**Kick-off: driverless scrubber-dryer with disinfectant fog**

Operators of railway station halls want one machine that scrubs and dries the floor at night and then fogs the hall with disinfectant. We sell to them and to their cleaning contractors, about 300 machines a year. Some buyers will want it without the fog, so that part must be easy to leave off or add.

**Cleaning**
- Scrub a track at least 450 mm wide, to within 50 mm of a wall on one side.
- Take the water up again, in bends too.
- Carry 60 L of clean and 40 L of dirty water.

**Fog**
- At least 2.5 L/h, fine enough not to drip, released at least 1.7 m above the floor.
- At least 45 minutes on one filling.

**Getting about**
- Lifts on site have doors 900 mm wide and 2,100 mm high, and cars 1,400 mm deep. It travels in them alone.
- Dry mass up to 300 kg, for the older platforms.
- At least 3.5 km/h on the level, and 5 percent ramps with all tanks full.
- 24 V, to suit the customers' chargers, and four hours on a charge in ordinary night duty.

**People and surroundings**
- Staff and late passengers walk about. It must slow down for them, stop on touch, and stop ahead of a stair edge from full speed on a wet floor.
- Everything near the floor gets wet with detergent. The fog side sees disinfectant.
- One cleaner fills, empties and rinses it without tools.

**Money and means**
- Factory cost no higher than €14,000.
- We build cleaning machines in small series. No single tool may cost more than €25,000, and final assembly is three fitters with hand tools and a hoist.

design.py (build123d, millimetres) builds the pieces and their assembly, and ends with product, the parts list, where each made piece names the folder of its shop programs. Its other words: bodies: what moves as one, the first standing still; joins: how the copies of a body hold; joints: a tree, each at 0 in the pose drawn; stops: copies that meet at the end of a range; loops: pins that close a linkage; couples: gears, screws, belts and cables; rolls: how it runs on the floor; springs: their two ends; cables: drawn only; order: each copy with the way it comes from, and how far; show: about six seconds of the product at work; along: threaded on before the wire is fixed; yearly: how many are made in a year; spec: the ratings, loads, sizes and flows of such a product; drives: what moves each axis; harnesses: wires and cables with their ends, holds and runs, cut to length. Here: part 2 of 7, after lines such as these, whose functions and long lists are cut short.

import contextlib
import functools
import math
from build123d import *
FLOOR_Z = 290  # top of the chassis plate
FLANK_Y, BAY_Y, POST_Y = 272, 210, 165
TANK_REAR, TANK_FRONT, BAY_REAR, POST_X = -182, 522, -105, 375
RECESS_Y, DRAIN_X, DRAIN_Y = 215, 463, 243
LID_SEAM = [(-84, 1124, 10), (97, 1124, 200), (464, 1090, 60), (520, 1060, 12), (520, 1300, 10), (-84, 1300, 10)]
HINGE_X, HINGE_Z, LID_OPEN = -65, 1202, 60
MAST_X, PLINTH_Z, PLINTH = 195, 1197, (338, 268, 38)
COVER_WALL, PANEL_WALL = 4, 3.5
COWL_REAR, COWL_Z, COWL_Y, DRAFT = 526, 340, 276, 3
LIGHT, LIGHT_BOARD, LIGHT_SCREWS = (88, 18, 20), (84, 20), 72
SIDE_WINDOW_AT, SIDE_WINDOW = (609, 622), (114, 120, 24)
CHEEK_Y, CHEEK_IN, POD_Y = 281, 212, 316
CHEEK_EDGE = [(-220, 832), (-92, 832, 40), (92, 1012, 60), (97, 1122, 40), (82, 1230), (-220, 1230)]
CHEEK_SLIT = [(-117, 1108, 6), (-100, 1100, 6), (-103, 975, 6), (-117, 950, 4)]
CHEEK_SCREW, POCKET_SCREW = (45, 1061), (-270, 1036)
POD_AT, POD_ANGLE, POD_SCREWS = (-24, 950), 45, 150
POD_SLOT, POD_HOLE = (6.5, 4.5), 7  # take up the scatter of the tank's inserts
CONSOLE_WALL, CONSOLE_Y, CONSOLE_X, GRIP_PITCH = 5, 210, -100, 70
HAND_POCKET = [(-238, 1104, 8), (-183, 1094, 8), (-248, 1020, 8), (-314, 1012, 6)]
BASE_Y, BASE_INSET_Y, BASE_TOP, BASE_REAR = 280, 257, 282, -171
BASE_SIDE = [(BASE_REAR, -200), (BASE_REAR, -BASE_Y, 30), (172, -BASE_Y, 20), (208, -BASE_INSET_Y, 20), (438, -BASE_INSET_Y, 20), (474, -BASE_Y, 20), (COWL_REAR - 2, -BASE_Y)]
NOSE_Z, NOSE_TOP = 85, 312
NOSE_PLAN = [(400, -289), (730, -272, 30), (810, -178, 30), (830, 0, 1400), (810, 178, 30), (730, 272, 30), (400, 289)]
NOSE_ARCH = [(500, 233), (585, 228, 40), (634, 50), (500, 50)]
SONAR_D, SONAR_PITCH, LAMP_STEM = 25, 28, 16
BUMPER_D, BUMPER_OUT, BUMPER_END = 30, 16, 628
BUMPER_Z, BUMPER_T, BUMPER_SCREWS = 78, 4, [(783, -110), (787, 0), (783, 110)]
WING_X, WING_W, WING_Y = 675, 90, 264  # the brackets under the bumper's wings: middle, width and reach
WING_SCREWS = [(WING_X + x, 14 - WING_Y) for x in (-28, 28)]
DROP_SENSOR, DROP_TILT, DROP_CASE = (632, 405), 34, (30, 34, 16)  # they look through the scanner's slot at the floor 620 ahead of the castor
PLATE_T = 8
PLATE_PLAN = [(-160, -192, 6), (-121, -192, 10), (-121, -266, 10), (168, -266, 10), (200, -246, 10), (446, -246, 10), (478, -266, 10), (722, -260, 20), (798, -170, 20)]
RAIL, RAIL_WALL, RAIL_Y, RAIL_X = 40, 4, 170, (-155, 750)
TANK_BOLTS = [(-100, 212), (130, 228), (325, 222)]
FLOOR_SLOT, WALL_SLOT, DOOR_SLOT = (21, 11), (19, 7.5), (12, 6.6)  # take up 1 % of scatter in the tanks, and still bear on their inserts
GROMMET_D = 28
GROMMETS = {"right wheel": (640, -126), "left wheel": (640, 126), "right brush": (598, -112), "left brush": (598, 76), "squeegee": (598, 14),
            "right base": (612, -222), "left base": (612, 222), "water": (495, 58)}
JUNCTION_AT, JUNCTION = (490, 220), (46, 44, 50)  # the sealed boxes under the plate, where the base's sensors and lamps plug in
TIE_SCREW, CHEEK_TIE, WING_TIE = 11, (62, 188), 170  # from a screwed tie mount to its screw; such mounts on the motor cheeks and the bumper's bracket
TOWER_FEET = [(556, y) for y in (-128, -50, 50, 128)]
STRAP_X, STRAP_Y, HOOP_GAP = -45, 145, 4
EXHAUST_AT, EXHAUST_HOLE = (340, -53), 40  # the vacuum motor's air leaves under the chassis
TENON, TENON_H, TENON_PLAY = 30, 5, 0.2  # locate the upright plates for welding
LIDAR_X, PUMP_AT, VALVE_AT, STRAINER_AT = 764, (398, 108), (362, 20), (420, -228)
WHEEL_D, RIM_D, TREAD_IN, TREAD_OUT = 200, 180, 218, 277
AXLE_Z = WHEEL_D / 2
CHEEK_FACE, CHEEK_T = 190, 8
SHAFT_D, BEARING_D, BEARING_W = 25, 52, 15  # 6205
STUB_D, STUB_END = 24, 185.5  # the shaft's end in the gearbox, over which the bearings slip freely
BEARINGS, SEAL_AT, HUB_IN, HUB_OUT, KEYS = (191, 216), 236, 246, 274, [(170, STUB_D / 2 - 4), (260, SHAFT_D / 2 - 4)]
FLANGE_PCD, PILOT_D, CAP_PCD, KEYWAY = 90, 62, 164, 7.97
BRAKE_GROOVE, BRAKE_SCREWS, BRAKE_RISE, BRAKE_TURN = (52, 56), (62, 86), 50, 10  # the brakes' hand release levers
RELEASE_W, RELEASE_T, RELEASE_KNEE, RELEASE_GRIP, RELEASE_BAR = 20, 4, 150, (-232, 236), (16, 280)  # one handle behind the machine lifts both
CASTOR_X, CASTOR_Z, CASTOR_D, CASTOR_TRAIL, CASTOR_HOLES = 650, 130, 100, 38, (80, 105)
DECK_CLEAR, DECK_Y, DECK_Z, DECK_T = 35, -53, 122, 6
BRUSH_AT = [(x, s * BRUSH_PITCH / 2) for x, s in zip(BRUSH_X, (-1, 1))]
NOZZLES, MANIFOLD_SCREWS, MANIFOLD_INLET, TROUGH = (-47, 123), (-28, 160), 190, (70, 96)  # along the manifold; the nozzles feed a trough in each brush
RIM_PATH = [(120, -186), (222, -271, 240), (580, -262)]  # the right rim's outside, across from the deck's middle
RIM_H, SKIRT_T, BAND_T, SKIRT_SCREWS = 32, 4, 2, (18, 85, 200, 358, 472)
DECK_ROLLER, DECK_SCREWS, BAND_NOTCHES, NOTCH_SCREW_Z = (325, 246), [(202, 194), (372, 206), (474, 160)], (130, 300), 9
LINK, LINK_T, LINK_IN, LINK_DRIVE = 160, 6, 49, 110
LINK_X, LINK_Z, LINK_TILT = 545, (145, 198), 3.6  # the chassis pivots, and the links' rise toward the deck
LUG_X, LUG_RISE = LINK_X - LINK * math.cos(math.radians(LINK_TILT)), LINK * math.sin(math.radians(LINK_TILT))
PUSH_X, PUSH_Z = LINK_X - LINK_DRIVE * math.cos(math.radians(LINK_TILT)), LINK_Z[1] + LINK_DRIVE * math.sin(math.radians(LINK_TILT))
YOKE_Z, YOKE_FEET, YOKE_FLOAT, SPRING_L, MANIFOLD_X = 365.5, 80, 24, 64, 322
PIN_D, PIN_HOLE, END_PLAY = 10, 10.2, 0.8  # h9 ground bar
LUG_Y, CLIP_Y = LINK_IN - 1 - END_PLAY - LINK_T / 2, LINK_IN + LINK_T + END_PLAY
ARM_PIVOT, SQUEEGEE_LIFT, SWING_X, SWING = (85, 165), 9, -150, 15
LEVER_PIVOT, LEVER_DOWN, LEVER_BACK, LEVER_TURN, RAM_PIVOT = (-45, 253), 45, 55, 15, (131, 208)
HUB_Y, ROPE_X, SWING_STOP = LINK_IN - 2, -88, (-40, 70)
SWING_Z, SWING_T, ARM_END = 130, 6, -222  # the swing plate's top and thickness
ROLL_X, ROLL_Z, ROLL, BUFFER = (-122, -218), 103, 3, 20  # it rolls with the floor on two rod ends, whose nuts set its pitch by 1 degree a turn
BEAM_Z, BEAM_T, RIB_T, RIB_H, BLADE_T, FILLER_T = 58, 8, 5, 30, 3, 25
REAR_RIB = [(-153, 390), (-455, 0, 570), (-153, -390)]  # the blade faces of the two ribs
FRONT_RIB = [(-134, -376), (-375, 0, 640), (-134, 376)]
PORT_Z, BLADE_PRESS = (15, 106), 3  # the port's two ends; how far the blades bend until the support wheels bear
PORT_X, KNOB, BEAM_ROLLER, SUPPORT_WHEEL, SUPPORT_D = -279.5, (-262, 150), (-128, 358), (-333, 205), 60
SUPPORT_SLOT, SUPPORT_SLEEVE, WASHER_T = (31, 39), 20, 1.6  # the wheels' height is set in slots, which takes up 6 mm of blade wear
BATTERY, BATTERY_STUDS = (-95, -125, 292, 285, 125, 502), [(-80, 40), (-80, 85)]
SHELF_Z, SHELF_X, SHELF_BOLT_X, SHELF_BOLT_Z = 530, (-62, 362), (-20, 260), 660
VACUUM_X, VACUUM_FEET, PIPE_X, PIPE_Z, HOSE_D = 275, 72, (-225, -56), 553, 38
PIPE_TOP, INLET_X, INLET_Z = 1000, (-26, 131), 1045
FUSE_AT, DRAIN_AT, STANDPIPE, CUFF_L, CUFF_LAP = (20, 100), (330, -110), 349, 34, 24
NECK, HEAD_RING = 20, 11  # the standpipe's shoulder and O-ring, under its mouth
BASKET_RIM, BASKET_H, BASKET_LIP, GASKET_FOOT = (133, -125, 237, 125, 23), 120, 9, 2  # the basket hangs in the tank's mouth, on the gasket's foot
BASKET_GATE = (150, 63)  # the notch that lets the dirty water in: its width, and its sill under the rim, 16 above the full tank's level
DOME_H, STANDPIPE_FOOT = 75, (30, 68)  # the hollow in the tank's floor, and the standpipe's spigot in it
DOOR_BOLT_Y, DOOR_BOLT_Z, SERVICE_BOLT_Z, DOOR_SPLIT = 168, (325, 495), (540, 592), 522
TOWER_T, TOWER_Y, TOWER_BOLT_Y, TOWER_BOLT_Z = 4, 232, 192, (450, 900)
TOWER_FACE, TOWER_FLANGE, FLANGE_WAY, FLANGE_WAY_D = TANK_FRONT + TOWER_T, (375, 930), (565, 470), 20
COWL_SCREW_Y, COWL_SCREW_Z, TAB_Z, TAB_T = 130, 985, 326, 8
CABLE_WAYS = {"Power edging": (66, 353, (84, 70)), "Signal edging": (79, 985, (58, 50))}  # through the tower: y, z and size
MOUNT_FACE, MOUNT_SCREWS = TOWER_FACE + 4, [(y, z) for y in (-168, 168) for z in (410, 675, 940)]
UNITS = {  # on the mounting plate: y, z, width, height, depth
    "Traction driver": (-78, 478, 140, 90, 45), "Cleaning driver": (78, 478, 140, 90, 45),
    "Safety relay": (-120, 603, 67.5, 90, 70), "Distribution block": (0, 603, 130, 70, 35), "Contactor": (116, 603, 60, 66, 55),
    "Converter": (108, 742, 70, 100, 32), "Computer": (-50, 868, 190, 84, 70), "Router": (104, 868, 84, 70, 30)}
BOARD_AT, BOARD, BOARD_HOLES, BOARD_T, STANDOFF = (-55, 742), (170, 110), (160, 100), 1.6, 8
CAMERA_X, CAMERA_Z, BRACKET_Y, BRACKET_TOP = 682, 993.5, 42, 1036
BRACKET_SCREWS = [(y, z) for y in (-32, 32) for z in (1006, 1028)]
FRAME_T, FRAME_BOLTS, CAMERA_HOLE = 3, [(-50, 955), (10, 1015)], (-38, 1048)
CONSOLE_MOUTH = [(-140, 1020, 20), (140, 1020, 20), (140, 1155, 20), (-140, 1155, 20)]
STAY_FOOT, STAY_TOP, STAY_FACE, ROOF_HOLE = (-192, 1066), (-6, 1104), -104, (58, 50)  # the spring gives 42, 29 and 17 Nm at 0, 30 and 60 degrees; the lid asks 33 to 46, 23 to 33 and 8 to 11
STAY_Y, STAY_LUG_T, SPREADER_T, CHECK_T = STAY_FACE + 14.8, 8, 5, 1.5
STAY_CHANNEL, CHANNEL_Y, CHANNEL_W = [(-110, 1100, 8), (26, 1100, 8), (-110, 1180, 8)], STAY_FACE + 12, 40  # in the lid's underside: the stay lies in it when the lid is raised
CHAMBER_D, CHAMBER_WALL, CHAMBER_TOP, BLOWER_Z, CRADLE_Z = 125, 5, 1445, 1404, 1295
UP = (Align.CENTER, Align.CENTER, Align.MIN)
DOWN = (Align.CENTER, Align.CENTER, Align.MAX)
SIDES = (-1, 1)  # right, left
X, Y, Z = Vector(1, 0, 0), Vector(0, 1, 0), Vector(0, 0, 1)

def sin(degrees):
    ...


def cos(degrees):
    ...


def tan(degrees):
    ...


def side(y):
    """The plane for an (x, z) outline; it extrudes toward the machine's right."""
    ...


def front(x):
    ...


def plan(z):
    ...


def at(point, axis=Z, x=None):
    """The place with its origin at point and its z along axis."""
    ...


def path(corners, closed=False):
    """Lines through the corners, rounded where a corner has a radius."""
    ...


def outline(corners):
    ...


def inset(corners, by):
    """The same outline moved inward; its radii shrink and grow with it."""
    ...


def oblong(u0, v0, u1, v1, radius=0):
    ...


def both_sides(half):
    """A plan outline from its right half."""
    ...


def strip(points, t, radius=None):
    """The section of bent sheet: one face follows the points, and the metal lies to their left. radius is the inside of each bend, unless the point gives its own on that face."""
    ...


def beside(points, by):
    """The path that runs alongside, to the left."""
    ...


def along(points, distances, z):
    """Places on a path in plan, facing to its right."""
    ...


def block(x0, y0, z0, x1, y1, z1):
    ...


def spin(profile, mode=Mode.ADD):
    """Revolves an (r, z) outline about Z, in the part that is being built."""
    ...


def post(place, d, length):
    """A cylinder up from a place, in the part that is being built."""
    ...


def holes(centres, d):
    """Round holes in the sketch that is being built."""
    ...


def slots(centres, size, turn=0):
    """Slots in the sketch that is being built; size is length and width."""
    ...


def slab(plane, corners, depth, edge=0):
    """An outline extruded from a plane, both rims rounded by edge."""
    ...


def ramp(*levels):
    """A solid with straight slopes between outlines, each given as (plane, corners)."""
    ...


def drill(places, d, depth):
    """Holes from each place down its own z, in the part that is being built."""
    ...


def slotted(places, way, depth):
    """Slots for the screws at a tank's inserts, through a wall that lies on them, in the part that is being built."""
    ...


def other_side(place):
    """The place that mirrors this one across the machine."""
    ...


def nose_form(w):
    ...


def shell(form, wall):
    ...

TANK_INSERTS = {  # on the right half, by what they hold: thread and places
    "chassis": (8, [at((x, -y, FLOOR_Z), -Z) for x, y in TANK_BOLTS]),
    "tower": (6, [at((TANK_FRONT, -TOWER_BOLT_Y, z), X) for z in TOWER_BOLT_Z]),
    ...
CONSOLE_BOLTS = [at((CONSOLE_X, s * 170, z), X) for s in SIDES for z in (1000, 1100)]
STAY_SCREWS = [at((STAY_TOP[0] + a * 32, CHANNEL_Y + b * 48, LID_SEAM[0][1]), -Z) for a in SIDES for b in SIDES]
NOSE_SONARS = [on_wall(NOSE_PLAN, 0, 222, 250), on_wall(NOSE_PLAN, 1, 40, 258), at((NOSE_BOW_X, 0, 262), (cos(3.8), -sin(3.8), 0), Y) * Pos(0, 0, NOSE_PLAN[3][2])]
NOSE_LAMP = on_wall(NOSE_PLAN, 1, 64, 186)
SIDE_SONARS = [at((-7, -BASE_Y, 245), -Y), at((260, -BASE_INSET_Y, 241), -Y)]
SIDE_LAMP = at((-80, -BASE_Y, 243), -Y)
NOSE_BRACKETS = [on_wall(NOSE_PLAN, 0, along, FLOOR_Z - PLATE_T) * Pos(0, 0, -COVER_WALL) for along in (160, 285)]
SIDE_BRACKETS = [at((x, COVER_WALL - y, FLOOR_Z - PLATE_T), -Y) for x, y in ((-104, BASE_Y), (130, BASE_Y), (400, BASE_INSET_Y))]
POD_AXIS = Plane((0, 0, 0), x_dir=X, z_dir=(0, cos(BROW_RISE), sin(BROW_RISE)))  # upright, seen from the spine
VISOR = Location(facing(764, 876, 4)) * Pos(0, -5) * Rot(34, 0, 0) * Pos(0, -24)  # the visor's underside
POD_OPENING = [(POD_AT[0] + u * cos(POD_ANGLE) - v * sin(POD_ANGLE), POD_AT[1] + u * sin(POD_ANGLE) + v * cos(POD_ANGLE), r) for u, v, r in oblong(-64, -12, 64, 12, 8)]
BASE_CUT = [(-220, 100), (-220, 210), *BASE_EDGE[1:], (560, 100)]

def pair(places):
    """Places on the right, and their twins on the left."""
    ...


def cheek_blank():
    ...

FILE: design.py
def make_cheek_right():
    with BuildPart() as cheek:
        add(cheek_blank())
        with BuildSketch(side(0)):
            add(outline(CHEEK_EDGE))
            add(outline(CHEEK_SLIT), mode=Mode.SUBTRACT)
            add(outline(POD_OPENING), mode=Mode.SUBTRACT)
        extrude(amount=400, mode=Mode.INTERSECT)
        drill([p * Pos(0, 0, COVER_WALL) for p in TANK_INSERTS["cheek"][1]], 6.6, 6)
        drill([p * Pos(0, 0, POD_Y - FLANK_Y) for p in TANK_INSERTS["camera"][1]], POD_HOLE, 6)
    return cheek.part


def make_cheek_left():
    return mirror(make_cheek_right(), Plane.XZ)


def make_base_front_cover():
    with BuildPart() as cover:
        add(shell(nose_form, COVER_WALL) & block(COWL_REAR, -300, NOSE_Z, 900, 300, NOSE_TOP))
        with BuildSketch(side(300)):
            add(outline(NOSE_ARCH))
        extrude(amount=600, mode=Mode.SUBTRACT)
        drill([p * Pos(s * SONAR_PITCH / 2, 0) for p in pair(NOSE_SONARS) for s in SIDES], SONAR_D, 7)
        drill(pair(NOSE_LAMP), LAMP_STEM, 7)
    return cover.part


def make_base_side_cover_right():
    skin = Shell.extrude(plan(140) * path(BASE_SIDE), Z * (BASE_TOP - 140)) - slab(side(0), BASE_CUT, 400)
    with BuildPart() as cover:
        for face in skin.faces():
            add(Solid.thicken(face, math.copysign(COVER_WALL, face.normal_at().dot(X + Y))))
        drill([p * Pos(s * SONAR_PITCH / 2, 0) for p in SIDE_SONARS for s in SIDES], SONAR_D, 7)
        drill([SIDE_LAMP], LAMP_STEM, 7)
    return cover.part


def make_base_side_cover_left():
    return mirror(make_base_side_cover_right(), Plane.XZ)


def make_cover_bracket():  # bonded inside a base cover, screwed up into the chassis plate
    with BuildPart() as bracket:
        with BuildSketch(front(-20)):
            add(outline(strip([(-30, 0), (0, 0), (0, -31)][::-1], 3, 3)))
        extrude(amount=40)
        drill([BRACKET_BOLT], 6.6, 3)
    return bracket.part


def make_cowl_bracket():  # bonded inside the cowl, screwed to the tower from under the lid
    wall = lambda x: COWL_Y - COVER_WALL / cos(DRAFT) - (x - COWL_REAR) * tan(DRAFT)
    with BuildPart() as bracket:
        with BuildSketch(plan(-15)):
            add(outline(strip([(TOWER_FACE, -115), (TOWER_FACE, -wall(TOWER_FACE)), (580, -wall(580))], 5, 6)))
        extrude(amount=30)
        drill([at((TOWER_FACE, -COWL_SCREW_Y, 0), -X)], 5, 5)
    return bracket.part


def make_cowl_tab():  # its foot closes the end of the scanner's slot
    with BuildPart() as tab:
        with BuildSketch():
            add(outline([(-12, -13, 2), (92, -13, 2), (92, 30, 4), (12, 30, 10), (12, 90, 4), (-12, 90, 4)]))
            holes([(0, 0)], 6.6)
        extrude(amount=-TAB_T)
    return tab.part


def make_cowl_post():
    with BuildPart() as part:
        with BuildSketch():
            add(outline([(-11, FLOOR_Z - TAB_Z), (11, FLOOR_Z - TAB_Z), (11, 10, 4), (-11, 10, 4)]))
            holes([(0, 0)], 5)
        extrude(amount=-TAB_T)
    return part.part


def make_side_window():
    with BuildPart() as pane:
        with BuildSketch():
            RectangleRounded(*SIDE_WINDOW)
        extrude(amount=2)
    return pane.part


def make_pod_window():
    with BuildPart() as pane:
        with BuildSketch():
            RectangleRounded(168, 42, 9)
            with GridLocations(POD_SCREWS, 0, 2, 1):
                SlotOverall(*POD_SLOT, mode=Mode.SUBTRACT)
        extrude(amount=2)
    return pane.part


def make_camera_window():
    with BuildPart() as pane:
        with BuildSketch():
            RectangleRounded(78, 21, 4)
        extrude(amount=-2)
    return pane.part


def make_light_guide():
    with BuildPart() as guide:
        with BuildSketch():
            RectangleRounded(LIGHT[0] - 0.5, LIGHT[1] - 0.3, 7.85)
            with GridLocations(LIGHT_SCREWS, 0, 2, 1):
                Circle(1.5, mode=Mode.SUBTRACT)
        extrude(amount=LIGHT[2])
    return guide.part


def make_light_board():
    with BuildPart() as board:
        with BuildSketch():
            Rectangle(*LIGHT_BOARD)
            with GridLocations(LIGHT_SCREWS, 0, 2, 1):
                Circle(1.6, mode=Mode.SUBTRACT)
        extrude(amount=BOARD_T)
    return board.part


def make_badge_plate():
    with BuildPart() as plate:
        with BuildSketch():
            RectangleRounded(74, 92, 3)
        extrude(amount=1)
    return plate.part


def hood_form(w):
    with BuildPart() as form:
        add(ramp((POD_AXIS.offset(-25), inset(oblong(-50, -38, 50, 32, 24), w)), (POD_AXIS.offset(44 - w), inset(oblong(-27, -24, 27, 24, 20), w))))
        split(bisect_by=Plane.XY, keep=Keep.TOP)
    return form.part


def make_sensor_hood():
    with BuildPart() as hood:
        add(hood_form(0))
        add(ramp((plan(0), oblong(-44, -112, 44, -10, 30)), (plan(4), oblong(-43.8, -108, 43.8, -14, 30))))
        add(ramp((plan(2), oblong(-29, -96, 29, -50, 18)), (plan(5), oblong(-33, -100, 33, -46, 22))), mode=Mode.SUBTRACT)  # scoop ahead of the pod
        add(hood_form(3), mode=Mode.SUBTRACT)
        drill([Location(POD_AXIS.offset(44))], 36, 4)
    return hood.part


def make_hand_plate():
    with BuildPart() as plate:
        with BuildSketch(side(1)):
            add(outline(HAND_POCKET))
            with Locations(POCKET_SCREW):
                Circle(2.25, mode=Mode.SUBTRACT)
        extrude(amount=2)
    return plate.part


def grip_form(w):
    with BuildPart() as form:
        with BuildSketch():
            RectangleRounded(112 - 2 * w, 30 - 2 * w, 13 - w)
        extrude(amount=20 - w, taper=2)
        fillet(form.edges().group_by(Axis.Z)[-1], 8 - w)
        with GridLocations(GRIP_PITCH, 0, 2, 1):
            with Locations((0, 0, 0 if w else 3)):
                Cone(5 + w, 5.4 + w, 20, align=UP, mode=Mode.SUBTRACT)
    return form.part


def make_hand_grip():
    with BuildPart() as grip:
        add(shell(grip_form, 2.5))
        drill([Pos(s * GRIP_PITCH / 2, 0, 3) for s in SIDES], 6.5, 3)
    return grip.part


def make_hose_clip():
    with BuildPart() as clip:
        with BuildSketch(side(10)):
            add(outline([(-50, 0, 2), (32, 0, 2), (35, 54, 2), (15, 54, 2), (15, 28), (-15, 28), (-15, 54, 2), (-54, 54, 2)]))
            with Locations((0, DRAIN_Y - RECESS_Y)):
                Circle(HOSE_D / 2, mode=Mode.SUBTRACT)
            add(outline(oblong(-6, 4, 6, 20)), mode=Mode.SUBTRACT)
        extrude(amount=20)
        drill([Pos(0, 0, 20)], 5.5, 20)
    return clip.part


# ======== Chassis

UNDER = FLOOR_Z - PLATE_T
RAIL_HOLE = at((LEVER_PIVOT[0], RAIL / 2, LEVER_PIVOT[1] - UNDER + RAIL / 2), Y)
BATTERY_SCREWS = [Pos(BATTERY[0] - 20, s * 90, BATTERY[2] + 3) for s in SIDES]
BRACKET_BOLT = at((0, -3, -22), -Y)
CASTOR_BOLTS = [at((CASTOR_X + a * CASTOR_HOLES[0] / 2, b * CASTOR_HOLES[1] / 2, CASTOR_Z - 5), -Z) for a in SIDES for b in SIDES]
FLANGE_HOLES = [Rot(0, 0, 45 + 90 * k) * Pos(FLANGE_PCD / 2, 0) for k in range(4)]
CAP_HOLES = [Rot(0, 0, 60 * k) * Pos(CAP_PCD / 2, 0) for k in range(6)]
BRUSH_PEGS, BRUSH_MAGNETS = ([Rot(0, 0, start + 120 * k) * Pos(36, 0) for k in range(3)] for start in (0, 60))
VACUUM_MOUNTS = [Pos(VACUUM_X, 0, SHELF_Z) * Rot(0, 0, 120 * k) * Pos(VACUUM_FEET, 0) for k in range(3)]
PIPE_SCREWS = [Pos(-15, s * 37, SHELF_Z + 4) for s in SIDES]
ISOLATOR_AT, CHARGE_AT = (at((TANK_REAR - 2, y, 562), -X) for y in (95, -95))
TENONS = {  # their x, the two plates' y, and their thickness
    "Motor cheek": ((-55, 55), [s * (CHEEK_FACE + CHEEK_T / 2) for s in SIDES], CHEEK_T),
    "Link hanger": ((LINK_X,), [DECK_Y + s * LUG_Y for s in SIDES], LINK_T),
    "Squeegee hanger": ((-30, 115), [s * (LINK_IN + LINK_T / 2) for s in SIDES], LINK_T),
    "Deck lug": ((LUG_X - 12,), [s * LUG_Y for s in SIDES], LINK_T)}
DROP_SENSORS = [at((DROP_SENSOR[0], s * TOWER_Y, DROP_SENSOR[1]), Y * s, (cos(DROP_TILT), 0, -sin(DROP_TILT))) for s in SIDES]
PLATE_TIES = []  # the screws of the tie mounts under the plate, as the wiring places them


def tenons(piece, z):
    """An upright plate's tenons at its edge z, in the sketch that is being built."""
    with Locations(*((x, z) for x in TENONS[piece][0])):
        Rectangle(TENON, 2 * TENON_H)


def mortises(*pieces):
    """The slots for those tenons, in the sketch that is being built."""
    for xs, ys, t in map(TENONS.get, pieces):
        with Locations(*((x, y) for x in xs for y in ys)):
            Rectangle(TENON + TENON_PLAY, t + TENON_PLAY, mode=Mode.SUBTRACT)


def ears(place, height):
    """The two screws of a cased unit."""
    return [place * Pos(0, s * (height / 2 + 7), 3) for s in SIDES]


DROP_SCREWS = [p for sensor in DROP_SENSORS for p in ears(sensor, DROP_CASE[1])]
FUSE_SCREWS = ears(Pos(*FUSE_AT, SHELF_Z), 30)
JUNCTIONS = pair(at((JUNCTION_AT[0], -JUNCTION_AT[1], UNDER), -Z, Y))
JUNCTION_SCREWS = [p for box in JUNCTIONS for p in ears(box, JUNCTION[1])]
FLOOR_UNIT_SCREWS = [*ears(Pos(LIDAR_X, 0, FLOOR_Z), 62), *ears(Pos(*PUMP_AT, FLOOR_Z), 40), *ears(Pos(*VALVE_AT, FLOOR_Z), 30), *(Pos(*STRAINER_AT, FLOOR_Z + 3) * Pos(x, 26) for x in (-8, 12))]


def make_chassis_plate():
    with BuildPart() as plate:
        with BuildSketch(plan(UNDER)):
            add(outline(both_sides(PLATE_PLAN)))
            add(outline(oblong(368, DECK_Y - 28, 464, DECK_Y + 28, 12)), mode=Mode.SUBTRACT)  # the deck actuator passes
            mortises("Motor cheek", "Link hanger", "Squeegee hanger")
            holes(GROMMETS.values(), GROMMET_D)
            holes([EXHAUST_AT], EXHAUST_HOLE)
            slots(both_sides(TANK_BOLTS), FLOOR_SLOT)
            holes([(PUSH_X, DECK_Y + s * YOKE_FEET) for s in SIDES], 8)
            holes(TOWER_FEET + [tuple(p.position)[:2] for p in BATTERY_SCREWS], 6)
            holes([tuple((p * BRACKET_BOLT).position)[:2] for p in pair(NOSE_BRACKETS + SIDE_BRACKETS)] + both_sides([(STRAP_X, STRAP_Y)]), 5)
            holes([tuple(p.position)[:2] for p in FLOOR_UNIT_SCREWS + JUNCTION_SCREWS + PLATE_TIES], 4)
        extrude(amount=PLATE_T)
    return plate.part


def make_chassis_rail():
    with BuildPart() as rail:
        with BuildSketch(front(RAIL_X[0])):
            RectangleRounded(RAIL, RAIL, RAIL_WALL + 2)
            RectangleRounded(RAIL - 2 * RAIL_WALL, RAIL - 2 * RAIL_WALL, 2, mode=Mode.SUBTRACT)
        extrude(amount=RAIL_X[1] - RAIL_X[0])
        drill([RAIL_HOLE], 11, RAIL)  # the lift lever's pin goes in here
    return rail.part


def make_motor_cheek():
    with BuildPart() as cheek:
        with BuildSketch(side(CHEEK_T / 2)):
            add(outline([(-90, UNDER), (-56, 40, 40), (56, 40, 40), (90, UNDER)]))
            tenons("Motor cheek", UNDER)
            holes([(0, AXLE_Z)], PILOT_D + 0.4)
            holes([LEVER_PIVOT], 12)
            holes([(CHEEK_TIE[0], CHEEK_TIE[1] + TIE_SCREW)], 4)
            with Locations((0, AXLE_Z)), PolarLocations(FLANGE_PCD / 2, 4, 45):
                Circle(4.5, mode=Mode.SUBTRACT)
        extrude(amount=CHEEK_T)
    return cheek.part


def make_castor_bridge():
    y = RAIL_Y - RAIL / 2
    with BuildPart() as bridge:
        with BuildSketch(front(CASTOR_X - 60)):
            add(outline(strip([(-y, UNDER), (-y, CASTOR_Z), (y, CASTOR_Z), (y, UNDER)], 6, 8)))
        extrude(amount=120)
        drill([p * Pos(0, 0, -5) for p in CASTOR_BOLTS], 11, 6)
    return bridge.part


def make_link_hanger():
    with BuildPart() as hanger:
        with BuildSketch(side(LINK_T / 2)):
            add(outline([(LINK_X - 30, UNDER), (LINK_X - 18, LINK_Z[0] - 18, 14), (LINK_X + 18, LINK_Z[0] - 18, 14), (LINK_X + 36, UNDER)]))
            tenons("Link hanger", UNDER)
            holes([(LINK_X, z) for z in LINK_Z], PIN_HOLE)
        extrude(amount=LINK_T)
    return hanger.part


def make_squeegee_hanger():
    with BuildPart() as hanger:
        with BuildSketch(side(LINK_T / 2)):
            add(outline([(-65, UNDER), (-65, 237, 14), (55, 205, 20), (68, 148, 12), (102, 148, 12), (150, 195, 14), (150, UNDER)]))
            tenons("Squeegee hanger", UNDER)
            holes([ARM_PIVOT, LEVER_PIVOT, RAM_PIVOT], PIN_HOLE)
        extrude(amount=LINK_T)
    return hanger.part


def make_bumper_hanger():
    with BuildPart() as hanger:
        with BuildSketch(side(172)):
            add(outline(strip([(RAIL_X[1], UNDER), (RAIL_X[1], BUMPER_Z + BUMPER_T), (799, BUMPER_Z + BUMPER_T)], 6, 8)))
        extrude(amount=344)
        drill([at((x, y, BUMPER_Z), -Z) for x, y in BUMPER_SCREWS], 6, 10)
    return hanger.part


def make_bumper_bracket():  # carries a step on the bumper's wing
    y, foot = RAIL_Y + RAIL / 2, BUMPER_Z + BUMPER_T
    with BuildPart() as bracket:
        with BuildSketch(front(-WING_W / 2)):
            add(outline(strip([(y, UNDER), (y, foot), (WING_Y, foot)], CHEEK_T, 10)))
        extrude(amount=WING_W)
        drill([Pos(x - WING_X, -across, foot + CHEEK_T) for x, across in WING_SCREWS], 6, CHEEK_T)
        drill([at((0, y, WING_TIE + TIE_SCREW), -Y)], 4, CHEEK_T)
    return bracket.part


def make_slot_post():
    with BuildPart() as part:
        with BuildSketch(side(TAB_T / 2)):
            add(outline([(-15, FLOOR_Z), (15, FLOOR_Z), (15, COWL_Z + 12, 6), (-15, COWL_Z + 12, 6)]))
        extrude(amount=TAB_T)
    return part.part


def make_bumper_carrier():
    with BuildPart() as carrier:
        with BuildSketch(plan(BUMPER_Z)):
            add(outline(inset(NOSE_PLAN, -10)))
            add(outline(both_sides([(380, -222), (700, -222, 20), (766, -140, 20)])), mode=Mode.SUBTRACT)
            add(outline(oblong(300, -400, BUMPER_END + 4, 400)), mode=Mode.SUBTRACT)
            holes(BUMPER_SCREWS, 6.6)
            holes(both_sides(WING_SCREWS), 7.5)
        extrude(amount=BUMPER_T)
    return carrier.part


def make_battery_tray():
    y = BATTERY[4] + 2.4
    with BuildPart() as tray:
        with BuildSketch(front(-20)):
            add(outline(strip([(-y, FLOOR_Z + 30), (-y, FLOOR_Z), (y, FLOOR_Z), (y, FLOOR_Z + 30)], 2, 2)))
        extrude(amount=295)
        add(block(-150, -118, FLOOR_Z, 280, 118, FLOOR_Z + 2))
        with BuildSketch(side(75)):  # front stop
            add(outline(strip([(270, FLOOR_Z), (BATTERY[3] + 2, FLOOR_Z), (BATTERY[3] + 2, FLOOR_Z + 22)], 2, 2)))
        extrude(amount=150)
        drill(BATTERY_SCREWS, 8, 5)
    return tray.part


def make_battery_stop():
    with BuildPart() as stop:
        with BuildSketch(side(110)):
            add(outline(strip([(BATTERY[0] - 32, BATTERY[2]), (BATTERY[0], BATTERY[2]), (BATTERY[0], BATTERY[2] + 35)], 3, 3)))
        extrude(amount=220)
        drill(BATTERY_SCREWS, 6.6, 3)
    return stop.part


def make_battery_pad():
    with BuildPart() as foam:
        Box(26, 200, HOOP_GAP + 2, align=DOWN)
    return foam.part


def make_battery_strap():  # stays in place: the battery slides out under it
    y, top = BATTERY[4] + 6, BATTERY[5] + HOOP_GAP
    with BuildPart() as strap:
        with BuildSketch(front(STRAP_X - 15)):
            add(outline(strip([(-156, FLOOR_Z), (-y, FLOOR_Z), (-y, top), (y, top), (y, FLOOR_Z), (156, FLOOR_Z)], 2, 2)))
        extrude(amount=30)
        drill([Pos(STRAP_X, s * STRAP_Y, FLOOR_Z + 2) for s in SIDES], 5.5, 2)
    return strap.part


# ======== Traction; z is the axle

def make_bearing_housing():
    flange, clip = CHEEK_FACE + CHEEK_T, BEARINGS[1] + BEARING_W
    r = BEARING_D / 2
    with BuildPart() as housing:
        spin([(22.5, 186.5), (30.3, 186.5), (PILOT_D / 2 - 0.02, 187.2), (PILOT_D / 2 - 0.02, flange), (53.5, flange), (54, flange + 0.5), (54, flange + 9.5), (53.5, flange + 10), (33, flange + 10, 2), (33, 242), (32, 243),
              (r + 0.6, 243), (r, 242), (r, clip + 2.15), (27.5, clip + 2.15), (27.5, clip), (r, clip), (r, BEARINGS[0]), (22.5, BEARINGS[0])])  # groove for DIN 472 52 x 2
        drill([Pos(0, 0, flange + 10) * p for p in FLANGE_HOLES], 9, 10)
    return housing.part


def make_wheel_shaft():
    r, collar, end = SHAFT_D / 2, BEARINGS[1] + BEARING_W, HUB_OUT - 0.5
    with BuildPart() as shaft:
        spin([(0, 155), (STUB_D / 2 - 1, 155), (STUB_D / 2, 156), (STUB_D / 2, STUB_END), (r, STUB_END + 1.5), (r, BEARINGS[0] - 1.5), (11.95, BEARINGS[0] - 1.5), (11.95, BEARINGS[0]), (r, BEARINGS[0]), (r, collar), (15, collar), (15, HUB_IN - 1.5), (14.3, HUB_IN),
              (r - 0.02, HUB_IN), (r - 0.02, end - 1), (r - 1, end), (4, end), (4, end - 18), (3.4, end - 18), (3.4, end - 22), (0, end - 24)])
        with BuildSketch(*(Plane.YZ.shift_origin((0, 0, z)).offset(floor) for z, floor in KEYS)):  # keyways 8 P9, DIN 6885
            SlotCenterToCenter(14, KEYWAY, rotation=90)
        extrude(amount=6, mode=Mode.SUBTRACT)
    return shaft.part


def make_ring(outside, bore, length):
    with BuildPart() as ring:
        spin(oblong(bore / 2, 0, outside / 2, length))
    return ring.part


def make_bearing_spacer():
    return make_ring(51, 45, BEARINGS[1] - BEARINGS[0] - BEARING_W)


def make_inner_spacer():
    return make_ring(32, SHAFT_D + 0.2, BEARINGS[1] - BEARINGS[0] - BEARING_W)


def make_wheel():
    r = SHAFT_D / 2
    with BuildPart() as wheel:
        spin([(r + 0.6, HUB_IN), (r, HUB_IN + 0.6), (r, HUB_OUT), (RIM_D / 2, HUB_OUT), (RIM_D / 2, TREAD_IN), (80, TREAD_IN), (76, HUB_IN, 4)])
        add(block(0, -4, HUB_IN, r + 3.3, 4, HUB_OUT), mode=Mode.SUBTRACT)
        drill([Pos(0, 0, HUB_OUT) * p for p in CAP_HOLES], 4, 10)
        drill([Pos(0, 0, HUB_OUT) * p for p in CAP_HOLES], 3.3, 13)
    return wheel.part


def make_tyre():
    with BuildPart() as tyre:
        spin([(RIM_D / 2, TREAD_IN), (WHEEL_D / 2, TREAD_IN, 6), (WHEEL_D / 2, TREAD_OUT, 6), (RIM_D / 2, TREAD_OUT)])
    return tyre.part


CAP_INSIDE = [(0, 0), (25, 0, 4), (29, 13, 4), (70, 15, 4), (75, 20, 4), (89, 20)]  # from the boss down to the rim


def make_wheel_cap():
    with BuildPart() as cap:
        spin(strip(CAP_INSIDE[::-1], 1.5))
        drill([Pos(0, 0, 20) * p for p in CAP_HOLES], 4.5, 2)
    return cap.part


BRAKE_FACE, BRAKE_WAY = BRAKE_GROOVE[1] - 0.1, Vector(-cos(BRAKE_RISE), sin(BRAKE_RISE))


def make_release_arm():  # seen from the side
    inner, outer, knee = (Vector(0, AXLE_Z) + BRAKE_WAY * r for r in (*BRAKE_SCREWS, RELEASE_KNEE))
    with BuildPart() as arm:
        with BuildSketch(side(RELEASE_T / 2)):
            for point in (inner, Vector(RELEASE_GRIP)):
                SlotCenterPoint((point + knee) / 2, point, RELEASE_W)
            with Locations(RELEASE_GRIP):
                Circle(RELEASE_BAR[0] / 2 + 6)
            holes([RELEASE_GRIP], RELEASE_BAR[0] + 0.2)
            holes([inner, outer], 4.5)
        extrude(amount=RELEASE_T)
    return arm.part


def make_release_grip():
    with BuildPart() as grip:
        Cylinder(RELEASE_BAR[0] / 2, RELEASE_BAR[1])
        chamfer(grip.edges().filter_by(GeomType.CIRCLE), 2)
    return grip.part


# ======== Brush deck; y is measured from the deck's middle

RIM_Z = DECK_Z - DECK_T - RIM_H / 2  # the middle of rim and band
MOTOR_EARS = [(x, y) for x in (-48, 48) for y in (-48, 48)]


def skirt_screws(z, ups=(1,)):
    """Along the right rim, whose middle is at z: a row, and one screw over each of the band's notches."""
    return along(RIM_PATH, SKIRT_SCREWS, z) + [p for up in ups for p in along(RIM_PATH, BAND_NOTCHES, z + up * NOTCH_SCREW_Z)]


def make_deck_plate():
    with BuildPart() as plate:
        with BuildSketch(plan(DECK_Z)):
            add(outline(both_sides([(168, -120, 20), *RIM_PATH, (578, -228, 8), (486, -198, 30)])))
            holes(BRUSH_AT, 50.4)
            holes([(x + u, y + v) for x, y in BRUSH_AT for u, v in MOTOR_EARS], 6)
            mortises("Deck lug")
            holes(both_sides([DECK_ROLLER]), 8)
            holes(both_sides(DECK_SCREWS), 6)
            holes([(MANIFOLD_X, y) for y in NOZZLES], 9)
            holes([(MANIFOLD_X, y) for y in MANIFOLD_SCREWS], 4)
        extrude(amount=-DECK_T)
    return plate.part


def make_deck_rim():
    with BuildPart() as rim:
        with BuildSketch():
            add(outline(strip(RIM_PATH, DECK_T)))
        extrude(amount=RIM_H / 2, both=True)
        drill([p * Pos(0, 0, 1) for p in skirt_screws(0, SIDES)], 6, DECK_T + 3)  # turned over, it serves on the left
    return rim.part


def make_skirt_right():
    with BuildPart() as skirt:
        with BuildSketch(plan(DECK_CLEAR)):
            add(outline(strip(beside(RIM_PATH, -SKIRT_T), SKIRT_T)))
        extrude(amount=RIM_Z + RIM_H / 2 - DECK_CLEAR)
        drill([p * Pos(0, 0, 5) for p in skirt_screws(RIM_Z)], 7, 7)
    return skirt.part


def make_skirt_left():
    return mirror(make_skirt_right(), Plane.XZ)


def make_skirt_band():
    with BuildPart() as band:
        with BuildSketch():
            add(outline(strip(beside(RIM_PATH, -SKIRT_T - BAND_T), BAND_T)))
        extrude(amount=RIM_H / 2, both=True)
        drill([p * Pos(0, 0, 7) for p in skirt_screws(0)], 7, 5)
        with Locations(*along(RIM_PATH, BAND_NOTCHES, -RIM_H / 2)):
            Box(8, RIM_H + 4, 20, mode=Mode.SUBTRACT)
    return band.part


def make_skirt_band_left():
    return mirror(make_skirt_band(), Plane.XZ)

def make_deck_lug():
    with BuildPart() as lug:
        with BuildSketch(side(LINK_T / 2)):
            add(outline([(LUG_X - 45, DECK_Z), (LUG_X + 22, DECK_Z), (LUG_X + 17, LINK_Z[1] + LUG_RISE + 17, 14), (LUG_X - 17, LINK_Z[1] + LUG_RISE + 17, 14)]))
            tenons("Deck lug", DECK_Z)
            holes([(LUG_X, z + LUG_RISE) for z in LINK_Z], PIN_HOLE)
        extrude(amount=LINK_T)
    return lug.part


def make_deck_link():
    with BuildPart() as link:
        with BuildSketch(side(LINK_T / 2)):
            with Locations((-LINK / 2, 0)):
                SlotCenterToCenter(LINK, 26)
            holes([(0, 0), (-LINK, 0)], 12)
            holes([(-LINK_DRIVE, 0)], PIN_HOLE)
        extrude(amount=LINK_T)
    return link.part


def make_pin(clip):
    """A pivot pin with a groove for a DIN 6799 8 clip at each end; clip is half the room between the two."""
    half = [(PIN_D / 2, clip), (4, clip), (4, clip + 1.1), (PIN_D / 2, clip + 1.1), (PIN_D / 2, clip + 3.1), (PIN_D / 2 - 0.6, clip + 3.7), (0, clip + 3.7)]
    with BuildPart() as pin:
        spin([(r, -z) for r, z in half[::-1]] + half)
    return pin.part


def make_pivot_pin():
    return make_pin(CLIP_Y)


def make_lever_pin():
    return make_pin(14.8)


def make_pin_spacer():
    return make_ring(16, 10.4, 38)


def make_stop_sleeve():
    return make_ring(12, 10.4, SPRING_L - YOKE_FLOAT)


def make_load_spring():  # the coil's envelope; the two add 3 to 8 kg to the deck's weight
    return make_ring(16, 12.8, SPRING_L)


def make_lift_yoke():
    with BuildPart() as yoke:
        with BuildSketch(front(-18)):
            add(outline(strip([(-96, FLOOR_Z), (-LINK_IN, FLOOR_Z), (-LINK_IN, YOKE_Z + 25), (LINK_IN, YOKE_Z + 25), (LINK_IN, FLOOR_Z), (96, FLOOR_Z)], LINK_T, 8)))
        extrude(amount=36)
        drill([at((0, 60, YOKE_Z), Y)], PIN_HOLE, 120)
        drill([Pos(0, s * YOKE_FEET, FLOOR_Z + LINK_T) for s in SIDES], 10.4, LINK_T)
    return yoke.part


def make_brush_hub():
    with BuildPart() as hub:
        spin([(8, 94), (8, 112), (20, 112), (22, 100), (49, 100), (50, 99), (50, 88), (19.9, 88), (19.9, 81), (18, 79), (13, 79), (13, 94)])
        add(block(0, -2.5, 94, 10.3, 2.5, 112), mode=Mode.SUBTRACT)  # DIN 6885 5 x 5
        drill([p * at((0, 0, 88), -Z) for p in BRUSH_PEGS], 10.5, 12)
        drill([p * at((0, 0, 88), -Z) for p in BRUSH_MAGNETS], 12.1, 4)
    return hub.part


def make_guard_roller():
    with BuildPart() as roller:
        spin([(5.1, 0), (12, 0), (14, 14), (40, 14, 5), (40, 36, 5), (10, 36), (10, 29.6), (5.1, 29.6)])
    return roller.part


# ======== Squeegee, as it stands on the floor

CARRIER_Z = BEAM_Z + BEAM_T + SWING_T  # top of the carrier
STOP_PINS = both_sides([(SWING_X + SWING_STOP[0], -SWING_STOP[1])])
RIB_Z, CLINCH_D = BEAM_Z - RIB_H / 2, 6.4


def blade_screws(rib):
    length = path(rib).length
    return along(rib, [length / 2 + k * (length / 2 - 20) / 2.5 for k in (-2.5, -1.5, -0.5, 0.5, 1.5, 2.5)], RIB_Z - 2)


def make_squeegee_arm():
    y = HUB_Y
    with BuildPart() as arm:
        with BuildSketch(front(ARM_END)):
            add(outline(strip([(-y, 190), (-y, SWING_Z + 1), (y, SWING_Z + 1), (y, 190)], 4, 5)))
        extrude(amount=330)
        with BuildSketch(side(60)):  # the sides arch over the drive motors
            add(outline([(ARM_END, 120), (-72, 120), (-72, 148, 6), (102, 148, 16), (102, 182, 16), (-130, 182, 60), (ARM_END, 156, 6)]))
            holes([ARM_PIVOT], 12)
        extrude(amount=120, mode=Mode.INTERSECT)
        drill([Pos(SWING_X, 0, SWING_Z + 5)], 20.2, 4)
        drill([Pos(ROPE_X, 0, SWING_Z + 5)], 4.5, 4)
    return arm.part


def make_swing_boss():
    with BuildPart() as boss:
        spin([(7, 0), (9.5, 0), (10, 0.5), (10, 4), (15, 4), (15, 26.8), (14, 27.8), (7, 27.8)])
    return boss.part


def make_swing_plate():  # its two tabs hang outside the rod ends' balls
    ahead, behind, (x, y) = ROLL_X[0] + ROD_END_B / 2 + SWING_T, ROLL_X[1] - ROD_END_B / 2 - SWING_T, STOP_PINS[0]
    with BuildPart() as plate:
        with BuildSketch(side(24)):
            add(outline(strip([(ahead, ROLL_Z - 16), (ahead, SWING_Z), (behind, SWING_Z), (behind, ROLL_Z - 16)], SWING_T, 6)))
        extrude(amount=48)
        with BuildSketch(plan(SWING_Z)):
            add(outline(both_sides([(x - 16, y - 16, 14), (x + 12, y - 16, 14), (SWING_X + 14, -24)])))
            holes(STOP_PINS, 12.2)
        extrude(amount=-SWING_T)
        drill([Pos(SWING_X, 0, SWING_Z)], 10, SWING_T)
        drill([at((ahead, 0, ROLL_Z), X)], ROD_END_D + 0.2, ahead - behind)
    return plate.part


def make_squeegee_carrier():
    with BuildPart() as carrier:
        with BuildSketch(plan(CARRIER_Z)):
            add(outline(both_sides([(-240, -40, 20), (-292, -60, 10), (-280, -172, 16), (-240, -172, 16), (-172, -80, 30), (ROLL_X[0] + 20, -16, 12)])))
            holes([(x, 0) for x in ROLL_X], 13.5)
            holes(STOP_PINS, 6)  # the roll buffers
            slots(both_sides([(KNOB[0] - 20, KNOB[1])]), (49, 9))  # open to the rear: a squeegee that snags pulls out
        extrude(amount=-SWING_T)
    return carrier.part


def make_stop_pin():  # its capped head ends the swing, its foot the roll
    foot = round(CARRIER_Z + BUFFER + (SWING_STOP[1] + 6) * tan(ROLL)) - SWING_Z
    with BuildPart() as pin:
        post(Pos(0, 0, foot), 12, 20 - foot)
    return pin.part


def make_lever_plate():
    with BuildPart() as lever:
        with BuildSketch(side(2)):
            add(outline([(16, 16, 15), (-LEVER_BACK - 12, 11, 10), (-LEVER_BACK - 12, -11, 10), (-18, -18, 10), (-12, -LEVER_DOWN - 12, 10), (12, -LEVER_DOWN - 12, 10)]))
            holes([(0, 0)], 18.2)
            holes([(-LEVER_BACK, 0), (0, -LEVER_DOWN)], PIN_HOLE)
        extrude(amount=4)
    return lever.part


def make_lever_hub():
    return make_ring(18, 12, 2 * HUB_Y)


def make_squeegee_beam():
    x, y = SUPPORT_WHEEL
    half = [(-305, -110, 60), (-300, -160, 12), (x - 18, -170, 10), (x - 18, -y, 4), (-285, -y, 10), (-245, -300, 80), (-155, -397, 10), (-106, -368, 14), (-120, -336, 14), (-175, -310, 40), (-225, -180, 500), (-249, -60, 500)]
    with BuildPart() as beam:
        with BuildSketch(plan(BEAM_Z)):
            add(outline([(-320, 0, 500), *both_sides(half)]))
            holes([(PORT_X, 0)], HOSE_D + 0.2)
            holes(both_sides([KNOB, BEAM_ROLLER]), 8)
        extrude(amount=BEAM_T)
    return beam.part


def make_bow(rib, out, t, z0, z1, hole):
    """A strip that follows a squeegee rib, its outer face out from the rib's."""
    with BuildPart() as bow:
        with BuildSketch(plan(z0)):
            add(outline(strip(beside(rib, -out), t)))
        extrude(amount=z1 - z0)
        drill([p * Pos(0, 0, out + 1) for p in blade_screws(rib)], hole, t + 2)
    return bow.part


def make_rear_rib():
    return make_bow(REAR_RIB, 0, RIB_T, BEAM_Z - RIB_H, BEAM_Z, CLINCH_D)


def make_front_rib():
    return make_bow(FRONT_RIB, 0, RIB_T, BEAM_Z - RIB_H, BEAM_Z, CLINCH_D)


def make_rear_blade():
    return make_bow(REAR_RIB, BLADE_T, BLADE_T, 0, BEAM_Z - 5, 6)


def make_front_blade():
    length = path(FRONT_RIB).length
    with BuildPart() as blade:
        add(make_bow(FRONT_RIB, BLADE_T, BLADE_T, 0, BEAM_Z - 5, 6))
        with Locations(*along(FRONT_RIB, [length * k / 8 for k in range(1, 8)], 0)):  # notches let the water in
            Box(6, 20, 12, mode=Mode.SUBTRACT)
    return blade.part


def make_rear_strap():
    return make_bow(REAR_RIB, BLADE_T + BAND_T, BAND_T, BEAM_Z - 29, BEAM_Z - 5, 6)


def make_front_strap():
    return make_bow(FRONT_RIB, BLADE_T + BAND_T, BAND_T, BEAM_Z - 29, BEAM_Z - 5, 6)


def make_hose_port():
    return make_ring(HOSE_D, HOSE_D - 6, PORT_Z[1] - PORT_Z[0])


def make_channel_filler():  # keeps the air between the blades low and fast
    with BuildPart() as filler:
        with BuildSketch():
            add(outline(beside(REAR_RIB, RIB_T + 2) + beside(FRONT_RIB, RIB_T + 2)))
            add(outline(oblong(-400, HOSE_D / 2, 0, 400)), mode=Mode.INTERSECT)
        extrude(amount=FILLER_T / 2, both=True)
    return filler.part


def make_wheel_lug():
    with BuildPart() as lug:
        with BuildSketch(side(BEAM_T / 2)):
            add(outline([(-14, BEAM_Z), (-12, 18, 10), (12, 18, 10), (30, BEAM_Z)]))
            with Locations((0, sum(SUPPORT_SLOT) / 2)):
                SlotCenterToCenter(SUPPORT_SLOT[1] - SUPPORT_SLOT[0], 8.4, rotation=90, mode=Mode.SUBTRACT)
        extrude(amount=BEAM_T)
    return lug.part


def make_support_wheel():
    with BuildPart() as wheel:
        spin([(6.1, 0), (9, 0), (10, 2), (SUPPORT_D / 2, 2, 4), (SUPPORT_D / 2, 19.6, 4), (6.1, 19.6)])
    return wheel.part


def make_axle_sleeve():
    return make_ring(12, 8.4, SUPPORT_SLEEVE)


# ======== Bay

def make_vacuum_shelf():
    with BuildPart() as shelf:
        with BuildSketch(front(SHELF_X[0] + 10)):
            add(outline(strip([(-POST_Y, 680), (-POST_Y, SHELF_Z - 3), (POST_Y, SHELF_Z - 3), (POST_Y, 680)], 3, 4)))
        extrude(amount=340)
        with BuildSketch(plan(SHELF_Z)):
            add(outline(oblong(SHELF_X[0], -85, SHELF_X[1], 150, 6)))
        extrude(amount=-3)
        drill(VACUUM_MOUNTS, 6.6, 3)
        drill([Pos(VACUUM_X, 0, SHELF_Z)], 80, 3)  # cooling air
        drill(PIPE_SCREWS, 5.5, 10)
        drill(FUSE_SCREWS, 4.5, 10)
        slotted(pair(TANK_INSERTS["shelf"][1]), X, 3)
    return shelf.part


PIPE_BEND = 80
PIPE_PATH = [(PIPE_X[0], PIPE_Z), (PIPE_X[1], PIPE_Z, PIPE_BEND), (PIPE_X[1], PIPE_TOP)]


def make_suction_pipe():
    with BuildPart() as pipe:
        with BuildSketch(front(PIPE_X[0])):
            with Locations((0, PIPE_Z)):
                Circle(HOSE_D / 2)
                Circle(HOSE_D / 2 - 2, mode=Mode.SUBTRACT)
        sweep(path=Plane.XZ * path(PIPE_PATH))
    return pipe.part


def make_pipe_foot():
    x = PIPE_X[1] + HOSE_D / 2
    with BuildPart() as foot:
        with BuildSketch(side(48)):
            add(outline(strip([(x, 700), (x, SHELF_Z), (0, SHELF_Z)], 4, 4)))
        extrude(amount=96)
        with BuildSketch(front(x)):
            add(outline([(-48, SHELF_Z), (48, SHELF_Z), (48, 570), (16, 700, 8), (-16, 700, 8), (-48, 570)]))
        extrude(amount=40, mode=Mode.INTERSECT)
        drill(PIPE_SCREWS, 6.6, 4)
    return foot.part


def make_inlet_tube():
    return make_ring(HOSE_D, HOSE_D - 6, INLET_X[1] - INLET_X[0])


def make_standpipe():  # its foot slides in the vacuum motor's sleeve as the tank's floor flexes; the float screen grips its O-ring
    groove = lambda under: [(24, STANDPIPE - under - 2), (21.7, STANDPIPE - under - 2), (21.7, STANDPIPE - under + 2), (24, STANDPIPE - under + 2)]
    foot, shoulder = STANDPIPE_FOOT
    with BuildPart() as pipe:
        spin([(19, foot), (21.5, foot), (24, foot + 5), (24, shoulder), (25, shoulder + 1), (25, STANDPIPE - NECK), (24, STANDPIPE - NECK), *groove(HEAD_RING),
              (24, STANDPIPE - 2), (23.2, STANDPIPE), (19, STANDPIPE)])
    return pipe.part


def make_drain_spigot():
    with BuildPart() as spigot:
        spin([(13, 0), (15, 0), (16.7, 7), (16.7, 8), (16, 8), (16, 40), (13, 40)])  # barbed for the hose
    return spigot.part


def basket_form(w):
    rim = oblong(*BASKET_RIM)
    return ramp((plan(w - BASKET_H), inset(rim, w + BASKET_H * tan(DRAFT))), (plan(0), inset(rim, w)))


def basket_core():
    """The basket's hollow, with the notch in its rear wall."""
    half, sill = BASKET_GATE[0] / 2, -BASKET_GATE[1] - 2
    return basket_form(2) + slab(front(BASKET_RIM[0] - 40), [(-half, 0), (10 - half, sill, 10), (half - 10, sill, 10), (half, 0)], 60)


def make_debris_basket():  # lifts straight out
    x0, y0, x1, y1, corner = BASKET_RIM
    lip = [(x0 - BASKET_LIP, y0 - BASKET_LIP, corner + BASKET_LIP), (x1 + 1, y0 - BASKET_LIP, 6)]
    with BuildPart() as basket:
        add(basket_form(0))
        with BuildSketch():
            add(outline(both_sides(lip)))
        extrude(amount=-2, taper=DRAFT)
        add(basket_core(), mode=Mode.SUBTRACT)
        with BuildSketch(plan(-BASKET_H)):
            with Locations(((x0 + x1) / 2, 0)), GridLocations(40, 8, 2, 26):
                Rectangle(32, 3)
        extrude(amount=2, mode=Mode.SUBTRACT)
    return basket.part


def make_battery_door():
    with BuildPart() as door:
        with BuildSketch(front(TANK_REAR)):
            add(outline(oblong(-182, FLOOR_Z + 4, 182, DOOR_SPLIT - 1, 8)))
            holes([(s * DOOR_BOLT_Y, DOOR_BOLT_Z[0]) for s in SIDES], 6.6)
            slots([(s * DOOR_BOLT_Y, DOOR_BOLT_Z[1]) for s in SIDES], DOOR_SLOT, 90)
            with Locations((0, 410)), GridLocations(140, 18, 2, 7):  # the vacuum motor's air leaves here
                SlotOverall(90, 6, mode=Mode.SUBTRACT)
        extrude(amount=-2)
    return door.part


def make_service_panel():
    with BuildPart() as panel:
        with BuildSketch(front(TANK_REAR)):
            add(outline(oblong(-182, DOOR_SPLIT + 1, 182, 606, 8)))
            holes([(0, PIPE_Z)], HOSE_D + 4)
            slots([(s * DOOR_BOLT_Y, z) for s in SIDES for z in SERVICE_BOLT_Z], DOOR_SLOT, 90)
            holes([(p.position.Y, p.position.Z) for p in (ISOLATOR_AT, CHARGE_AT)], 22.4)
        extrude(amount=-2)
    return panel.part


def make_console_frame():
    with BuildPart() as frame:
        with BuildSketch(plan(900)):
            add(outline(strip([(40, BAY_Y), (CONSOLE_X, BAY_Y), (CONSOLE_X, -BAY_Y), (40, -BAY_Y)], FRAME_T, 4)))
        extrude(amount=330)
        with BuildSketch(side(250)):
            add(outline([(-110, 968), (-82, 968), (-62, 932, 8), (-30, 932, 10), (32, 995, 10), (32, 1040, 10), (HINGE_X + 17, 1130, 30), (HINGE_X + 17, HINGE_Z + 17, 16), (HINGE_X - 17, HINGE_Z + 17, 16), (HINGE_X - 17, 1178), (-110, 1178)]))
            holes([(HINGE_X, HINGE_Z)], 10.6)
            holes([CAMERA_HOLE], 25)
        extrude(amount=500, mode=Mode.INTERSECT)
        with BuildSketch(front(CONSOLE_X)):
            add(outline(oblong(-150, 882, 150, 1000, 8)))
        extrude(amount=FRAME_T)
        with BuildSketch(front(CONSOLE_X)):
            add(outline(CONSOLE_MOUTH))
        extrude(amount=FRAME_T, mode=Mode.SUBTRACT)
        drill([p * Pos(0, 0, FRAME_T) for p in CONSOLE_BOLTS], 7.5, FRAME_T)
        slotted(TANK_INSERTS["frame"][1], X, FRAME_T)  # crossed from side to side, as the halves differ both ways
        slotted([other_side(p) for p in TANK_INSERTS["frame"][1]], Z, FRAME_T)
    return frame.part


def make_hinge_knuckle():
    with BuildPart() as knuckle:
        spin([(5.1, 0), (14, 0), (14, 22.2), (12, 24.2), (5.1, 24.2)])
    return knuckle.part


def make_stay_lug():  # bridges the frame's opening, and reaches through it into the console
    (x, z), web = STAY_FOOT, CONSOLE_X + FRAME_T
    with BuildPart() as lug:
        with BuildSketch(side(STAY_FACE)):
            add(outline([(web, 985), (web + 10, 985, 4), (web + 20, z, 100), (web + 10, 1115, 60), (web + 10, 1176, 4), (web, 1176), (web, z + 28, 10), (x - 12, z + 12, 10), (x - 12, z - 12, 10), (web, z - 20, 10)]))
            holes([STAY_FOOT], 6)
        extrude(amount=STAY_LUG_T)
    return lug.part


def make_stay_bracket():  # spreads the gas spring's push over four inserts
    with BuildPart() as bracket:
        with BuildSketch(plan(LID_SEAM[0][1])):
            with Locations((STAY_TOP[0], CHANNEL_Y)):
                RectangleRounded(90, 120, 6)
            add(outline(oblong(STAY_TOP[0] - 60, STAY_FACE - 1, STAY_TOP[0] - 2, STAY_Y + 13, 3)), mode=Mode.SUBTRACT)  # the stay swings through
            holes([tuple(p.position)[:2] for p in STAY_SCREWS], 6.6)
        extrude(amount=-SPREADER_T)
    return bracket.part


def make_stay_ear():
    (x, z), top = STAY_TOP, LID_SEAM[0][1] - SPREADER_T
    with BuildPart() as ear:
        with BuildSketch(side(STAY_FACE)):
            add(outline([(x - 18, top), (x - 11, z - 11, 8), (x + 11, z - 11, 8), (x + 18, top)]))
            holes([STAY_TOP], 6)
        extrude(amount=STAY_LUG_T)
    return ear.part


def make_check_strap():  # its slot ends the lid's travel 7 mm before the gas spring's
    shut, opened = stay_length(0), round(stay_length(LID_OPEN), 1)
    with BuildPart() as strap:
        with BuildSketch():
            with Locations((opened / 2 + 2, 0)):
                SlotCenterToCenter(opened + 4, 20)
            holes([(0, 0)], 8.2)
            with Locations(((shut + opened) / 2 - 3, 0)):
                SlotCenterToCenter(opened - shut + 6, 8.4, mode=Mode.SUBTRACT)
        extrude(amount=CHECK_T)
    return strap.part


# ======== Front tower

FLANGE_WAYS = pair(at((FLANGE_WAY[0], -TOWER_Y, FLANGE_WAY[1]), -Y))  # pass the drop sensors' cables


def make_tower():
    with BuildPart() as tower:
        with BuildSketch(plan(TOWER_FLANGE[0])):
            add(outline(strip([(655, TOWER_Y), (TANK_FRONT, TOWER_Y), (TANK_FRONT, -TOWER_Y), (655, -TOWER_Y)], TOWER_T, 4)))
        extrude(amount=TOWER_FLANGE[1] - TOWER_FLANGE[0])
        with BuildSketch(side(215)):
            add(outline(strip([(TANK_FRONT, 1040), (TANK_FRONT, FLOOR_Z), (572, FLOOR_Z)], TOWER_T, 4)))
        extrude(amount=430)
        with BuildSketch(front(TANK_FRONT)):
            add(outline(oblong(-155, 418, 155, 930, 12)))  # behind the mounting plate
            for y, z, size in CABLE_WAYS.values():
                with Locations((-y, z), (y, z)):
                    RectangleRounded(*size, 20)
        extrude(amount=TOWER_T, mode=Mode.SUBTRACT)
        slotted(pair(TANK_INSERTS["tower"][1]), Z, TOWER_T)
        drill([at((TOWER_FACE, s * COWL_SCREW_Y, COWL_SCREW_Z), X) for s in SIDES], 6.6, TOWER_T)
        drill([at((TOWER_FACE, y, z), X) for y, z in MOUNT_SCREWS + BRACKET_SCREWS] + [p * Pos(0, 0, -3) for p in DROP_SCREWS], 4, TOWER_T)
        drill(FLANGE_WAYS, FLANGE_WAY_D, TOWER_T)
        drill([Pos(x, y, FLOOR_Z + TOWER_T) for x, y in TOWER_FEET], 6.6, TOWER_T)
    return tower.part


def make_mounting_plate():
    with BuildPart() as plate:
        with BuildSketch(front(TOWER_FACE)):
            add(outline(oblong(-178, 398, 178, 952, 8)))
            holes(MOUNT_SCREWS, 4.8)
            holes([(y, z + s * (h / 2 + 7)) for y, z, _, h, _ in UNITS.values() for s in SIDES], 4)
            with Locations(BOARD_AT), GridLocations(BOARD_HOLES[0] / 2, BOARD_HOLES[1], 3, 2):
                Circle(1.5, mode=Mode.SUBTRACT)
        extrude(amount=MOUNT_FACE - TOWER_FACE)
    return plate.part


DOWN_CAMERA = VISOR * Pos(0, 0, -10)  # the middle of each camera's face
LEVEL_CAMERA = at((CAMERA_X, 0, CAMERA_Z + 12.5), X, -Y)
CAMERA_SCREWS = [c * at((x, 14.5, -17), Y) for c in (DOWN_CAMERA, LEVEL_CAMERA) for x in (-22.5, 22.5)]
WIDE_SCREWS = [at((CAMERA_X - 2, y, 934), -X) for y in (-12, 12)]
BRACKET_TIP = (DOWN_CAMERA * Pos(0, 14.5, -6)).position
BRACKET_KNEE = BRACKET_TIP.Z + (BRACKET_TIP.X - CAMERA_X) * tan(30)


def make_camera_bracket():
    with BuildPart() as bracket:
        with BuildSketch(side(BRACKET_Y)):
            add(outline(strip([(BRACKET_TIP.X, BRACKET_TIP.Z), (CAMERA_X, BRACKET_KNEE), (CAMERA_X, CAMERA_Z), (TOWER_FACE + 2, CAMERA_Z), (TOWER_FACE + 2, BRACKET_TOP)], 2, 2)))
        extrude(amount=2 * BRACKET_Y)
        drill(CAMERA_SCREWS + WIDE_SCREWS, 3.4, 2)
        drill([at((TOWER_FACE + 2, y, z), X) for y, z in BRACKET_SCREWS], 4.5, 2)
    return bracket.part


def make_camera_gusset():  # welded along each edge of the bracket; its heel bears on the tower
    x = BRACKET_TIP.X - 12
    z = BRACKET_KNEE - (x - CAMERA_X) * tan(30) - 1.8
    with BuildPart() as gusset:
        with BuildSketch(side(1)):
            add(outline([(TOWER_FACE, BRACKET_TOP), (TOWER_FACE, 958), (640, 950, 30), (CAMERA_X - 20, BRACKET_KNEE + 20 * tan(30) - 1.8, 6), (x, z), (x + 3, z + 5, 2), (CAMERA_X + 2, BRACKET_KNEE + 13, 6),
                         (CAMERA_X + 2, CAMERA_Z - 0.5, 2), (620, CAMERA_Z - 0.5, 30), (TOWER_FACE + 8, BRACKET_TOP, 4)]))
        extrude(amount=2)
    return gusset.part


def make_controller_board():
    with BuildPart() as board:
        with BuildSketch():
            Rectangle(*BOARD)
            with GridLocations(BOARD_HOLES[0] / 2, BOARD_HOLES[1], 3, 2):
                Circle(1.6, mode=Mode.SUBTRACT)
        extrude(amount=BOARD_T)
    return board.part


# ======== Atomizer

BLOWER_AT = at((MAST_X - CHAMBER_D / 2, 0, BLOWER_Z), -X)
FLOAT_AT = at((MAST_X - CHAMBER_D / 2, 0, 1250), -X, -Y)  # at the rear, so that it shuts when the roof lid is raised
VALVE_SEAT = FLOAT_AT * at((0, 0, -CHAMBER_WALL - 0.5), -Z)
